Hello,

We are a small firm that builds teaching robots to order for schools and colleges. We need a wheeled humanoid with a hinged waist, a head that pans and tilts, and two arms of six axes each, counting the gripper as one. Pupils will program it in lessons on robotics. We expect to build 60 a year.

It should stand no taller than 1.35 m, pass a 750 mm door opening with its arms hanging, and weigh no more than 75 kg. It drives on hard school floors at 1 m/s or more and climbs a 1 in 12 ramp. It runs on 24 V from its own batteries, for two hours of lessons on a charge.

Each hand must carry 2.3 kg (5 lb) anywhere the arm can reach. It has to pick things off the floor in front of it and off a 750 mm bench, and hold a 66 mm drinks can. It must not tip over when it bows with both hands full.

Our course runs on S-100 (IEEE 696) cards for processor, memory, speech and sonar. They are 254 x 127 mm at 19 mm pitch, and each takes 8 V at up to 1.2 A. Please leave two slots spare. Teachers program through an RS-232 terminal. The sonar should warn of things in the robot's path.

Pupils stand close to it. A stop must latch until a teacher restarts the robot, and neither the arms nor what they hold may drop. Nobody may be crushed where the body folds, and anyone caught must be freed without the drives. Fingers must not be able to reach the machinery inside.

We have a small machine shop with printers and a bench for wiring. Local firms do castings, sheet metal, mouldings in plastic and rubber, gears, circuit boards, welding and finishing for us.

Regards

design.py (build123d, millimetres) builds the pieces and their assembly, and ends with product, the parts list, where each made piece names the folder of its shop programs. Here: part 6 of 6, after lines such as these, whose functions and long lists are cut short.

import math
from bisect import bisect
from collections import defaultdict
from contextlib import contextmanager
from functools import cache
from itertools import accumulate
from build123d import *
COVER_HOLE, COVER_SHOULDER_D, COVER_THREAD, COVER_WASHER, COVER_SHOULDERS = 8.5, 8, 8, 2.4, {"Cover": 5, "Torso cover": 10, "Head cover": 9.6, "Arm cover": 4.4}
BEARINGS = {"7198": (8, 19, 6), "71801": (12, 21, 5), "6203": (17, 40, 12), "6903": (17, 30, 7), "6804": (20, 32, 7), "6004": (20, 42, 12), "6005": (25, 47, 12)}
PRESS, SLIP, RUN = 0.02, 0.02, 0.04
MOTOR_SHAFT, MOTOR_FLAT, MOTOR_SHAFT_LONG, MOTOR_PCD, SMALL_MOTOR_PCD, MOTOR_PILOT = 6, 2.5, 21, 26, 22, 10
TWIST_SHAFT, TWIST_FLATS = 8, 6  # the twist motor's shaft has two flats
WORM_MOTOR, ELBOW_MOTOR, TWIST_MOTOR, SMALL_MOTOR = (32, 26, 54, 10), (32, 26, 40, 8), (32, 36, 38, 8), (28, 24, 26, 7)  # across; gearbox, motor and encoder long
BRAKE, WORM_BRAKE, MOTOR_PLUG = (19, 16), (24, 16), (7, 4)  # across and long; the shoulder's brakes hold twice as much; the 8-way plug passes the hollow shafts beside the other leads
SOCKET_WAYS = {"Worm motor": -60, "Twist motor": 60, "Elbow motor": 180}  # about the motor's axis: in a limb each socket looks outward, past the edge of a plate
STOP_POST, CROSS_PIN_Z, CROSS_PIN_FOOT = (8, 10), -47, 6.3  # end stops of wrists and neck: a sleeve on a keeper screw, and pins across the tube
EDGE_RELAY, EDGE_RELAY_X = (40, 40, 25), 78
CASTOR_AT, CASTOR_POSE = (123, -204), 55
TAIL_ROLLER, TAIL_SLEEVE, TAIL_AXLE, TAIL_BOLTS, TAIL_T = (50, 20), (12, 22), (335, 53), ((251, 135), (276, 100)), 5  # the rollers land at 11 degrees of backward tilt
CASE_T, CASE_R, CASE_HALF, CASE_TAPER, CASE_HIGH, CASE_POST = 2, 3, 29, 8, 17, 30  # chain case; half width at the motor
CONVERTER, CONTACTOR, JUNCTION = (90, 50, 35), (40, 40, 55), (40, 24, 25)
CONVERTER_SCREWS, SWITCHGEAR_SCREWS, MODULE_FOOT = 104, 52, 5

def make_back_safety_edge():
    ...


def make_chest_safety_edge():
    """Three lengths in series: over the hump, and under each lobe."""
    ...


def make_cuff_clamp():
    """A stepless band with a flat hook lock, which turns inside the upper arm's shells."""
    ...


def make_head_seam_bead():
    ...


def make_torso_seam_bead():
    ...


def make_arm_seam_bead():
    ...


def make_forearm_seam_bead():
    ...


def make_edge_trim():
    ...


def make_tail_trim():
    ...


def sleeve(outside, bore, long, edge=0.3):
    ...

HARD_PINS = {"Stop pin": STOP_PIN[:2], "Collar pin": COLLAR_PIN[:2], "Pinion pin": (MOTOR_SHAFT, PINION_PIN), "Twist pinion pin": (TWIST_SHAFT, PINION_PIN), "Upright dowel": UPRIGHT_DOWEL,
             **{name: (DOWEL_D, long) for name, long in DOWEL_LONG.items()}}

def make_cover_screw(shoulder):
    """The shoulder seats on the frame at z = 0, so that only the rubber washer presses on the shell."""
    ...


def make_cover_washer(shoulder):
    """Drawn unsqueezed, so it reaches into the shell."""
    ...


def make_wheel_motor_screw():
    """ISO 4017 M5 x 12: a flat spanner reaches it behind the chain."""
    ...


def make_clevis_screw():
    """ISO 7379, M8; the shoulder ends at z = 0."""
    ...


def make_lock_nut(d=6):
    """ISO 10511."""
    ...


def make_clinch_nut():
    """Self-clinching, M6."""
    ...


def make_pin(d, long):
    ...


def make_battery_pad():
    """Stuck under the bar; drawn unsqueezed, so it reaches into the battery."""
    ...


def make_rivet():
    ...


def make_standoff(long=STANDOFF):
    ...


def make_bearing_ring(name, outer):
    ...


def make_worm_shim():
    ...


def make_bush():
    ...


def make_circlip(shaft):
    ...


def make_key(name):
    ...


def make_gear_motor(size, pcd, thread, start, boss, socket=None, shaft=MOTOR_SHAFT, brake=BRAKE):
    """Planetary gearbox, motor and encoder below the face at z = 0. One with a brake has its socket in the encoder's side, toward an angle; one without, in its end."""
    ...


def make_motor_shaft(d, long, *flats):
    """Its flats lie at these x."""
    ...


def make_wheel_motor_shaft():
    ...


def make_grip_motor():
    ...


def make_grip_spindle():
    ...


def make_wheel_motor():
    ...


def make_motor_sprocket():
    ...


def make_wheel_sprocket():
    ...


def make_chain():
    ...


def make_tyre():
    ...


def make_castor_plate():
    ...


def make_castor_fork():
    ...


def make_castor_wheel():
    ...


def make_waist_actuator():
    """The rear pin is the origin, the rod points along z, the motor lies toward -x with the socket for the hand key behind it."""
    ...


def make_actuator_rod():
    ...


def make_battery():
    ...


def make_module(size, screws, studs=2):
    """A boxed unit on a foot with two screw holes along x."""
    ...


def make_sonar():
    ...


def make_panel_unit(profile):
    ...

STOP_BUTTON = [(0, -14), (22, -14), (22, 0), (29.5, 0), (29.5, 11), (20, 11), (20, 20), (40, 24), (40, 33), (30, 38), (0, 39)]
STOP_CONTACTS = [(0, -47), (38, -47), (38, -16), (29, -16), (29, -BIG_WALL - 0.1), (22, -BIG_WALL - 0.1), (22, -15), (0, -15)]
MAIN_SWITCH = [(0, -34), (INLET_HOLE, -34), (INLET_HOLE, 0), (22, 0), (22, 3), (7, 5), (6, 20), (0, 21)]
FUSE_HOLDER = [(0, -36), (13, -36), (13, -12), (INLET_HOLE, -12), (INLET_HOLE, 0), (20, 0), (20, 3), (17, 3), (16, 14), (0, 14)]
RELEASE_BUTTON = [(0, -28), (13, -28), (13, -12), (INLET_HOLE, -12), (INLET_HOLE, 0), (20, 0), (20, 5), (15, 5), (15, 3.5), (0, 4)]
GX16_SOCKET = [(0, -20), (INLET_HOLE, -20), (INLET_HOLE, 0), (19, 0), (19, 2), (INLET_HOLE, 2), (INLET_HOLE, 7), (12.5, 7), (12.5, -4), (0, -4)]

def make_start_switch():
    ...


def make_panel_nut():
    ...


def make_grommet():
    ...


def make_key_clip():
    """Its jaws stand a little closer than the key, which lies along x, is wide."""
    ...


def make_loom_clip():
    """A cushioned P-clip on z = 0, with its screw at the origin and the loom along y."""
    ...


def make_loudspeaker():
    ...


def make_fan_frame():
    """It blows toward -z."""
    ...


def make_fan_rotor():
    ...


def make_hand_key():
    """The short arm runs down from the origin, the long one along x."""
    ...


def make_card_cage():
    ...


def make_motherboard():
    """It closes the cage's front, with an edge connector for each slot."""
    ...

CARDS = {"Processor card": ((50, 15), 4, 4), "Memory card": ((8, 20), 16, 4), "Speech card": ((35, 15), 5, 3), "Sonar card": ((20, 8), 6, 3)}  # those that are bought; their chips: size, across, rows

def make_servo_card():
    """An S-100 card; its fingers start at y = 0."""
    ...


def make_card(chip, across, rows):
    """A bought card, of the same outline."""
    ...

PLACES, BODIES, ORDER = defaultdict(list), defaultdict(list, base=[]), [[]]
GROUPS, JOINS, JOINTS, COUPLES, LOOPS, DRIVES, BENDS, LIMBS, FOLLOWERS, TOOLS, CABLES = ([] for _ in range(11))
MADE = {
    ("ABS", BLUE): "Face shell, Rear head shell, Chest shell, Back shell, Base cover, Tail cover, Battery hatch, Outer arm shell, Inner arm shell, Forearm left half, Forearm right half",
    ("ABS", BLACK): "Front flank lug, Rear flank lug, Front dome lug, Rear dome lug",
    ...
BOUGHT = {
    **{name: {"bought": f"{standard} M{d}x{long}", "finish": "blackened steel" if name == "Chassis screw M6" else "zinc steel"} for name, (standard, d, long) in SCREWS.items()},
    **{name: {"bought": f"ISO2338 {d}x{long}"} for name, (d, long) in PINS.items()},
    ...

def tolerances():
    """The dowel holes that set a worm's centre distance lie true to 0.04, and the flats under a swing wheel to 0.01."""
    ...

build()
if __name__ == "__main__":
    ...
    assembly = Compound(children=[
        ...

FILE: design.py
        *[place * piece for piece in [make_pin(*HARD_PINS["Long dowel"])] for place in PLACES["Long dowel"]],  # Long dowel
        *[place * piece for piece in [make_pin(*HARD_PINS["Upright dowel"])] for place in PLACES["Upright dowel"]],  # Upright dowel
        *[place * piece for piece in [sleeve(STOP_POST[0], 4.3, STOP_POST[1], 0.1)] for place in PLACES["Stop post"]],  # Stop post
        *[place * piece for piece in [make_bearing_ring("6203", outer=False)] for place in PLACES["Bearing 6203 inner ring"]],  # Bearing 6203 inner ring
        *[place * piece for piece in [make_bearing_ring("6203", outer=True)] for place in PLACES["Bearing 6203 outer ring"]],  # Bearing 6203 outer ring
        *[place * piece for piece in [make_bearing_ring("6804", outer=False)] for place in PLACES["Bearing 6804 inner ring"]],  # Bearing 6804 inner ring
        *[place * piece for piece in [make_bearing_ring("6804", outer=True)] for place in PLACES["Bearing 6804 outer ring"]],  # Bearing 6804 outer ring
        *[place * piece for piece in [make_bearing_ring("6903", outer=False)] for place in PLACES["Bearing 6903 inner ring"]],  # Bearing 6903 inner ring
        *[place * piece for piece in [make_bearing_ring("6903", outer=True)] for place in PLACES["Bearing 6903 outer ring"]],  # Bearing 6903 outer ring
        *[place * piece for piece in [make_bearing_ring("6004", outer=False)] for place in PLACES["Bearing 6004 inner ring"]],  # Bearing 6004 inner ring
        *[place * piece for piece in [make_bearing_ring("6004", outer=True)] for place in PLACES["Bearing 6004 outer ring"]],  # Bearing 6004 outer ring
        *[place * piece for piece in [make_bearing_ring("6005", outer=False)] for place in PLACES["Bearing 6005 inner ring"]],  # Bearing 6005 inner ring
        *[place * piece for piece in [make_bearing_ring("6005", outer=True)] for place in PLACES["Bearing 6005 outer ring"]],  # Bearing 6005 outer ring
        *[place * piece for piece in [make_bearing_ring("7198", outer=False)] for place in PLACES["Bearing 7198 inner ring"]],  # Bearing 7198 inner ring
        *[place * piece for piece in [make_bearing_ring("7198", outer=True)] for place in PLACES["Bearing 7198 outer ring"]],  # Bearing 7198 outer ring
        *[place * piece for piece in [make_bearing_ring("71801", outer=False)] for place in PLACES["Bearing 71801 inner ring"]],  # Bearing 71801 inner ring
        *[place * piece for piece in [make_bearing_ring("71801", outer=True)] for place in PLACES["Bearing 71801 outer ring"]],  # Bearing 71801 outer ring
        *[place * piece for piece in [make_worm_shim()] for place in PLACES["Worm shim"]],  # Worm shim
        *[place * piece for piece in [make_cuff_clamp()] for place in PLACES["Cuff clamp"]],  # Cuff clamp
        *[place * piece for piece in [make_cover_screw(COVER_SHOULDERS["Cover"])] for place in PLACES["Cover screw"]],  # Cover screw
        *[place * piece for piece in [make_cover_screw(COVER_SHOULDERS["Torso cover"])] for place in PLACES["Torso cover screw"]],  # Torso cover screw
        *[place * piece for piece in [make_cover_screw(COVER_SHOULDERS["Head cover"])] for place in PLACES["Head cover screw"]],  # Head cover screw
        *[place * piece for piece in [make_cover_screw(COVER_SHOULDERS["Arm cover"])] for place in PLACES["Arm cover screw"]],  # Arm cover screw
        *[place * piece for piece in [make_cover_washer(COVER_SHOULDERS["Cover"])] for place in PLACES["Cover washer"]],  # Cover washer
        *[place * piece for piece in [make_cover_washer(COVER_SHOULDERS["Torso cover"])] for place in PLACES["Torso cover washer"]],  # Torso cover washer
        *[place * piece for piece in [make_cover_washer(COVER_SHOULDERS["Head cover"])] for place in PLACES["Head cover washer"]],  # Head cover washer
        *[place * piece for piece in [make_cover_washer(COVER_SHOULDERS["Arm cover"])] for place in PLACES["Arm cover washer"]],  # Arm cover washer
        *[place * piece for piece in [make_clevis_screw()] for place in PLACES["Clevis screw"]],  # Clevis screw
        *[place * piece for piece in [make_wheel_motor_screw()] for place in PLACES["Wheel motor screw"]],  # Wheel motor screw
        *[place * piece for piece in [make_lock_nut()] for place in PLACES["Lock nut"]],  # Lock nut
        *[place * piece for piece in [make_lock_nut(8)] for place in PLACES["Clevis nut"]],  # Clevis nut
        *[place * piece for piece in [make_clinch_nut()] for place in PLACES["Clinch nut"]],  # Clinch nut
        *[place * piece for piece in [make_rivet()] for place in PLACES["Rivet"]],  # Rivet
        *[place * piece for piece in [make_battery_pad()] for place in PLACES["Battery pad"]],  # Battery pad
        *[place * piece for piece in [make_standoff()] for place in PLACES["Standoff"]],  # Standoff
        *[place * piece for piece in [make_standoff(CASE_POST)] for place in PLACES["Cap standoff"]],  # Cap standoff
        *[place * piece for piece in [make_bush()] for place in PLACES["Pivot bush"]],  # Pivot bush
        *[place * piece for piece in [make_circlip(20)] for place in PLACES["Circlip 20"]],  # Circlip 20
        *[place * piece for piece in [make_circlip(17)] for place in PLACES["Circlip 17"]],  # Circlip 17
        *[place * piece for piece in [make_key("Hip key")] for place in PLACES["Hip key"]],  # Hip key
        *[place * piece for piece in [make_key("Lever key")] for place in PLACES["Lever key"]],  # Lever key
        *[place * piece for piece in [make_key("Sprocket key")] for place in PLACES["Sprocket key"]],  # Sprocket key
        *[place * piece for piece in [make_gear_motor(WORM_MOTOR, MOTOR_PCD, 3, 45, BEARINGS["71801"][1], SOCKET_WAYS["Worm motor"], brake=WORM_BRAKE)] for place in PLACES["Worm motor"]],  # Worm motor
        *[place * piece for piece in [make_motor_shaft(MOTOR_SHAFT, MOTOR_SHAFT_LONG, MOTOR_FLAT)] for place in PLACES["Worm motor shaft"]],  # Worm motor shaft
        *[place * piece for piece in [make_gear_motor(ELBOW_MOTOR, MOTOR_PCD, 3, 45, BEARINGS["71801"][1], SOCKET_WAYS["Elbow motor"])] for place in PLACES["Elbow motor"]],  # Elbow motor
        *[place * piece for piece in [make_motor_shaft(MOTOR_SHAFT, MOTOR_SHAFT_LONG, MOTOR_FLAT)] for place in PLACES["Elbow motor shaft"]],  # Elbow motor shaft
        *[place * piece for piece in [make_gear_motor(TWIST_MOTOR, MOTOR_PCD, 3, 90, MOTOR_PILOT, SOCKET_WAYS["Twist motor"], TWIST_SHAFT)] for place in PLACES["Twist motor"]],  # Twist motor
        *[place * piece for piece in [make_motor_shaft(TWIST_SHAFT, MOTOR_SHAFT_LONG, (TWIST_FLATS - SLIP) / 2, (SLIP - TWIST_FLATS) / 2)] for place in PLACES["Twist motor shaft"]],  # Twist motor shaft
        *[place * piece for piece in [make_gear_motor(SMALL_MOTOR, SMALL_MOTOR_PCD, 2.5, 90, MOTOR_PILOT)] for place in PLACES["Small motor"]],  # Small motor
        *[place * piece for piece in [make_motor_shaft(MOTOR_SHAFT, MOTOR_SHAFT_LONG, MOTOR_FLAT)] for place in PLACES["Small motor shaft"]],  # Small motor shaft
        *[place * piece for piece in [make_grip_motor()] for place in PLACES["Grip motor"]],  # Grip motor
        *[place * piece for piece in [make_grip_spindle()] for place in PLACES["Grip motor shaft"]],  # Grip motor shaft
        *[place * piece for piece in [make_wheel_motor()] for place in PLACES["Wheel motor"]],  # Wheel motor
        *[place * piece for piece in [make_wheel_motor_shaft()] for place in PLACES["Wheel motor shaft"]],  # Wheel motor shaft
        *[place * piece for piece in [make_waist_actuator()] for place in PLACES["Waist actuator"]],  # Waist actuator
        *[place * piece for piece in [make_actuator_rod()] for place in PLACES["Actuator rod"]],  # Actuator rod
        *[place * piece for piece in [make_motor_sprocket()] for place in PLACES["Motor sprocket"]],  # Motor sprocket
        *[place * piece for piece in [make_wheel_sprocket()] for place in PLACES["Wheel sprocket"]],  # Wheel sprocket
        *[place * piece for piece in [make_chain()] for place in PLACES["Chain"]],  # Chain
        *[place * piece for piece in [make_tyre()] for place in PLACES["Tyre"]],  # Tyre
        *[place * piece for piece in [make_castor_plate()] for place in PLACES["Castor plate"]],  # Castor plate
        *[place * piece for piece in [make_castor_fork()] for place in PLACES["Castor fork"]],  # Castor fork
        *[place * piece for piece in [make_castor_wheel()] for place in PLACES["Castor wheel"]],  # Castor wheel
        *[place * piece for piece in [sleeve(TAIL_ROLLER[0], TAIL_SLEEVE[0] + 0.2, TAIL_ROLLER[1], 2)] for place in PLACES["Tail roller"]],  # Tail roller
        *[place * piece for piece in [sleeve(TAIL_SLEEVE[0], 8.2, TAIL_SLEEVE[1])] for place in PLACES["Tail sleeve"]],  # Tail sleeve
        *[place * piece for piece in [make_battery()] for place in PLACES["Battery"]],  # Battery
        *[place * piece for piece in [make_module(CONVERTER, CONVERTER_SCREWS)] for place in PLACES["Converter"]],  # Converter
        *[place * piece for piece in [make_module(CONTACTOR, SWITCHGEAR_SCREWS)] for place in PLACES["Contactor"]],  # Contactor
        *[place * piece for piece in [make_module(JUNCTION, SWITCHGEAR_SCREWS, 3)] for place in PLACES["Junction block"]],  # Junction block
        *[place * piece for piece in [make_panel_unit(FUSE_HOLDER)] for place in PLACES["Main fuse"]],  # Main fuse
        *[place * piece for piece in [make_panel_unit(FUSE_HOLDER)] for place in PLACES["Base fuse"]],  # Base fuse
        *[place * piece for piece in [make_panel_unit(FUSE_HOLDER)] for place in PLACES["Arm fuse"]],  # Arm fuse
        *[place * piece for piece in [make_panel_unit(FUSE_HOLDER)] for place in PLACES["Logic fuse"]],  # Logic fuse
        *[place * piece for piece in [make_panel_unit(FUSE_HOLDER)] for place in PLACES["Charge fuse"]],  # Charge fuse
        *[place * piece for piece in [make_sonar()] for place in PLACES["Sonar"]],  # Sonar
        *[place * piece for piece in [make_panel_unit(MAIN_SWITCH)] for place in PLACES["Main switch"]],  # Main switch
        *[place * piece for piece in [make_panel_unit(GX16_SOCKET)] for place in PLACES["Charge socket"]],  # Charge socket
        *[place * piece for piece in [make_panel_unit(GX16_SOCKET)] for place in PLACES["Terminal socket"]],  # Terminal socket
        *[place * piece for piece in [make_start_switch()] for place in PLACES["Start switch"]],  # Start switch
        *[place * piece for piece in [make_panel_unit(RELEASE_BUTTON)] for place in PLACES["Release button"]],  # Release button
        *[place * piece for piece in [make_hand_key()] for place in PLACES["Hand key"]],  # Hand key
        *[place * piece for piece in [make_key_clip()] for place in PLACES["Key clip"]],  # Key clip
        *[place * piece for piece in [make_back_safety_edge()] for place in PLACES["Back safety edge"]],  # Back safety edge
        *[place * piece for piece in [make_chest_safety_edge()] for place in PLACES["Chest safety edge"]],  # Chest safety edge
        *[place * piece for piece in [make_module(EDGE_RELAY, SWITCHGEAR_SCREWS, 5)] for place in PLACES["Edge relay"]],  # Edge relay
        *[place * piece for piece in [make_fan_frame()] for place in PLACES["Fan"]],  # Fan
        *[place * piece for piece in [make_fan_rotor()] for place in PLACES["Fan rotor"]],  # Fan rotor
        *[place * piece for piece in [make_lock_nut(4)] for place in PLACES["Fan nut"]],  # Fan nut
        *[place * piece for piece in [make_panel_nut()] for place in PLACES["Panel nut"]],  # Panel nut
        *[place * piece for piece in [make_panel_unit(STOP_BUTTON)] for place in PLACES["Stop button"]],  # Stop button
        *[place * piece for piece in [make_panel_unit(STOP_CONTACTS)] for place in PLACES["Stop contacts"]],  # Stop contacts
        *[place * piece for piece in [make_grommet()] for place in PLACES["Grommet"]],  # Grommet
        *[place * piece for piece in [make_loom_clip()] for place in PLACES["Loom clip"]],  # Loom clip
        *[place * piece for piece in [make_loudspeaker()] for place in PLACES["Loudspeaker"]],  # Loudspeaker
        *[place * piece for piece in [make_card_cage()] for place in PLACES["Card cage"]],  # Card cage
        *[place * piece for piece in [make_motherboard()] for place in PLACES["Motherboard"]],  # Motherboard
        *[place * piece for piece in [make_card(*CARDS["Processor card"])] for place in PLACES["Processor card"]],  # Processor card
        *[place * piece for piece in [make_card(*CARDS["Memory card"])] for place in PLACES["Memory card"]],  # Memory card
        *[place * piece for piece in [make_servo_card()] for place in PLACES["Servo card"]],  # Servo card
        *[place * piece for piece in [make_card(*CARDS["Speech card"])] for place in PLACES["Speech card"]],  # Speech card
        *[place * piece for piece in [make_card(*CARDS["Sonar card"])] for place in PLACES["Sonar card"]],  # Sonar card
        *[place * piece for piece in [make_edge_trim()] for place in PLACES["Edge trim"]],  # Edge trim
        *[place * piece for piece in [make_tail_trim()] for place in PLACES["Tail trim"]],  # Tail trim
        *[place * piece for piece in [make_head_seam_bead()] for place in PLACES["Head seam bead"]],  # Head seam bead
        *[place * piece for piece in [make_torso_seam_bead()] for place in PLACES["Torso seam bead"]],  # Torso seam bead
        *[place * piece for piece in [make_arm_seam_bead()] for place in PLACES["Arm seam bead"]],  # Arm seam bead
        *[place * piece for piece in [make_forearm_seam_bead()] for place in PLACES["Forearm seam bead"]],  # Forearm seam bead
    ])
    product = {
        "name": "MARVIN Mark I teaching humanoid",
        "yearly": 60,
        "pieces": {**{name: {"folder": name.lower().replace(" ", "_"), "material": material, "finish": finish} for (material, finish), names in MADE.items() for name in names.split(", ")}, **BOUGHT},
        "bodies": dict(BODIES),
        "joins": JOINS,
        "joints": JOINTS,  # the controller keeps the forearms off the chest, and the hands within 750 ahead of the waist: loaded, the centre of mass stays 50 inside the castors
        "loops": LOOPS,
        "couples": COUPLES,
        "drives": DRIVES,
        "tools": TOOLS,
        "bends": BENDS,
        "limbs": LIMBS,
        "followers": FOLLOWERS,
        "rolls": {"along": [0, -1, 0], "wheels": [["left wheel", "Tyre-1"], ["right wheel", "Tyre-2"]]},
        # Rails: two 12 V 24 Ah batteries in series, 50 A main fuse, main switch, 6 mm2 wire; the charging socket joins ahead of the switch, through a 5 A fuse.
        # Behind the contactor, 24 V: through a 30 A fuse to the base amplifier (12 A for each wheel, 4.2 A for the waist, which holds the actuator to its rated force),
        # and through a 10 A fuse each and the junction block to the arm amplifiers (10 A, 2 x 1.5 mm2).
        # Ahead of it, through a slow 10 A fuse: the stop line, the edge relay and both fans (4 x 0.75 mm2), and the converter: +8 V 12 A and +-16 V 1 A for the card cage (4 x 1.5 mm2).
        # Stop line: the edge relay's contacts, both NC contacts of the stop button, then the start switch with the contactor's auxiliary contact across it, then the coil.
        # So a touch on a safety edge cuts the drives as the stop button does, and they stay dead until a teacher's key turns the start switch. The coil's end of the line also goes to the servo card,
        # which halts its program when the line drops. It feeds the brakes and the optocouplers that release them, so a stop sets all brakes, whatever the motors feed back.
        # The release button takes 24 V from ahead of the stop line to the servo card. While it is held the wheels' brakes lift and the drives stay dead: the robot can be rolled away.
        # All other brakes stay set; the hand key winds a shoulder's worm back against its brake, or the waist actuator.
        # Wheel motors with their brakes and encoders, waist actuator with its potentiometer: base amplifier, one cable each (2 x 1.5 + 6 x 0.25 mm2), two contacts to a motor core.
        # Swing, lift, twist and elbow motors with brakes and encoders, wrist and grip motors with encoders: that side's arm amplifier, one lead each, through the hollow shafts.
        # Pan and tilt: the seventh channel of the right and of the left amplifier. On each amplifier the brakes have a fuse of their own.
        # Two 34-way ribbons and a 26-core cable join the amplifiers to three headers of the servo card, which gives each 5 V 0.5 A for its encoders.
        # Arm and head encoders are absolute, and are zeroed once at the works; the waist reads its potentiometer; a gripper finds its zero by closing.
        # Terminal socket: the processor card's RS-232 port, by which the robot is taught and programmed. Sonar and loudspeaker: their cards, 3 mm cables.
        "cables": CABLES,
        "tolerances": tolerances(),
        "order": GROUPS + ORDER[0],
        "show": [
            {"move": {"roll": 250, "left castor": 90 - CASTOR_POSE, "right castor": 90 - CASTOR_POSE, "left castor wheel": -380, "right castor wheel": -380,
                      "pan": 30, "left twist": 37, "right twist": -48, "right swing": 22, "left lift": 5, "right lift": 5, "left grip": 4.5, "right grip": 4.5}, "seconds": 1.4},
            {"move": {"waist": 45, "tilt": 15, "left swing": 10, "right swing": 32, "left elbow": -20, "right elbow": -20}, "seconds": 1.4},
            {"move": {"left grip": -1, "right grip": -1}, "seconds": 0.5},
            {"move": {"waist": 0, "tilt": 0, "left swing": -20, "left elbow": 40, "right elbow": 10, "left wrist": 80}, "seconds": 1.4},
            {"move": {"pan": 80, "tilt": -10, "right swing": 60, "right lift": 55, "left lift": 15, "right wrist": 110, "right grip": 4.5}, "seconds": 1.4},
        ],
        "spec": {"grams": 68000, "size": [None, None, 1220], "volts": 24},
    }
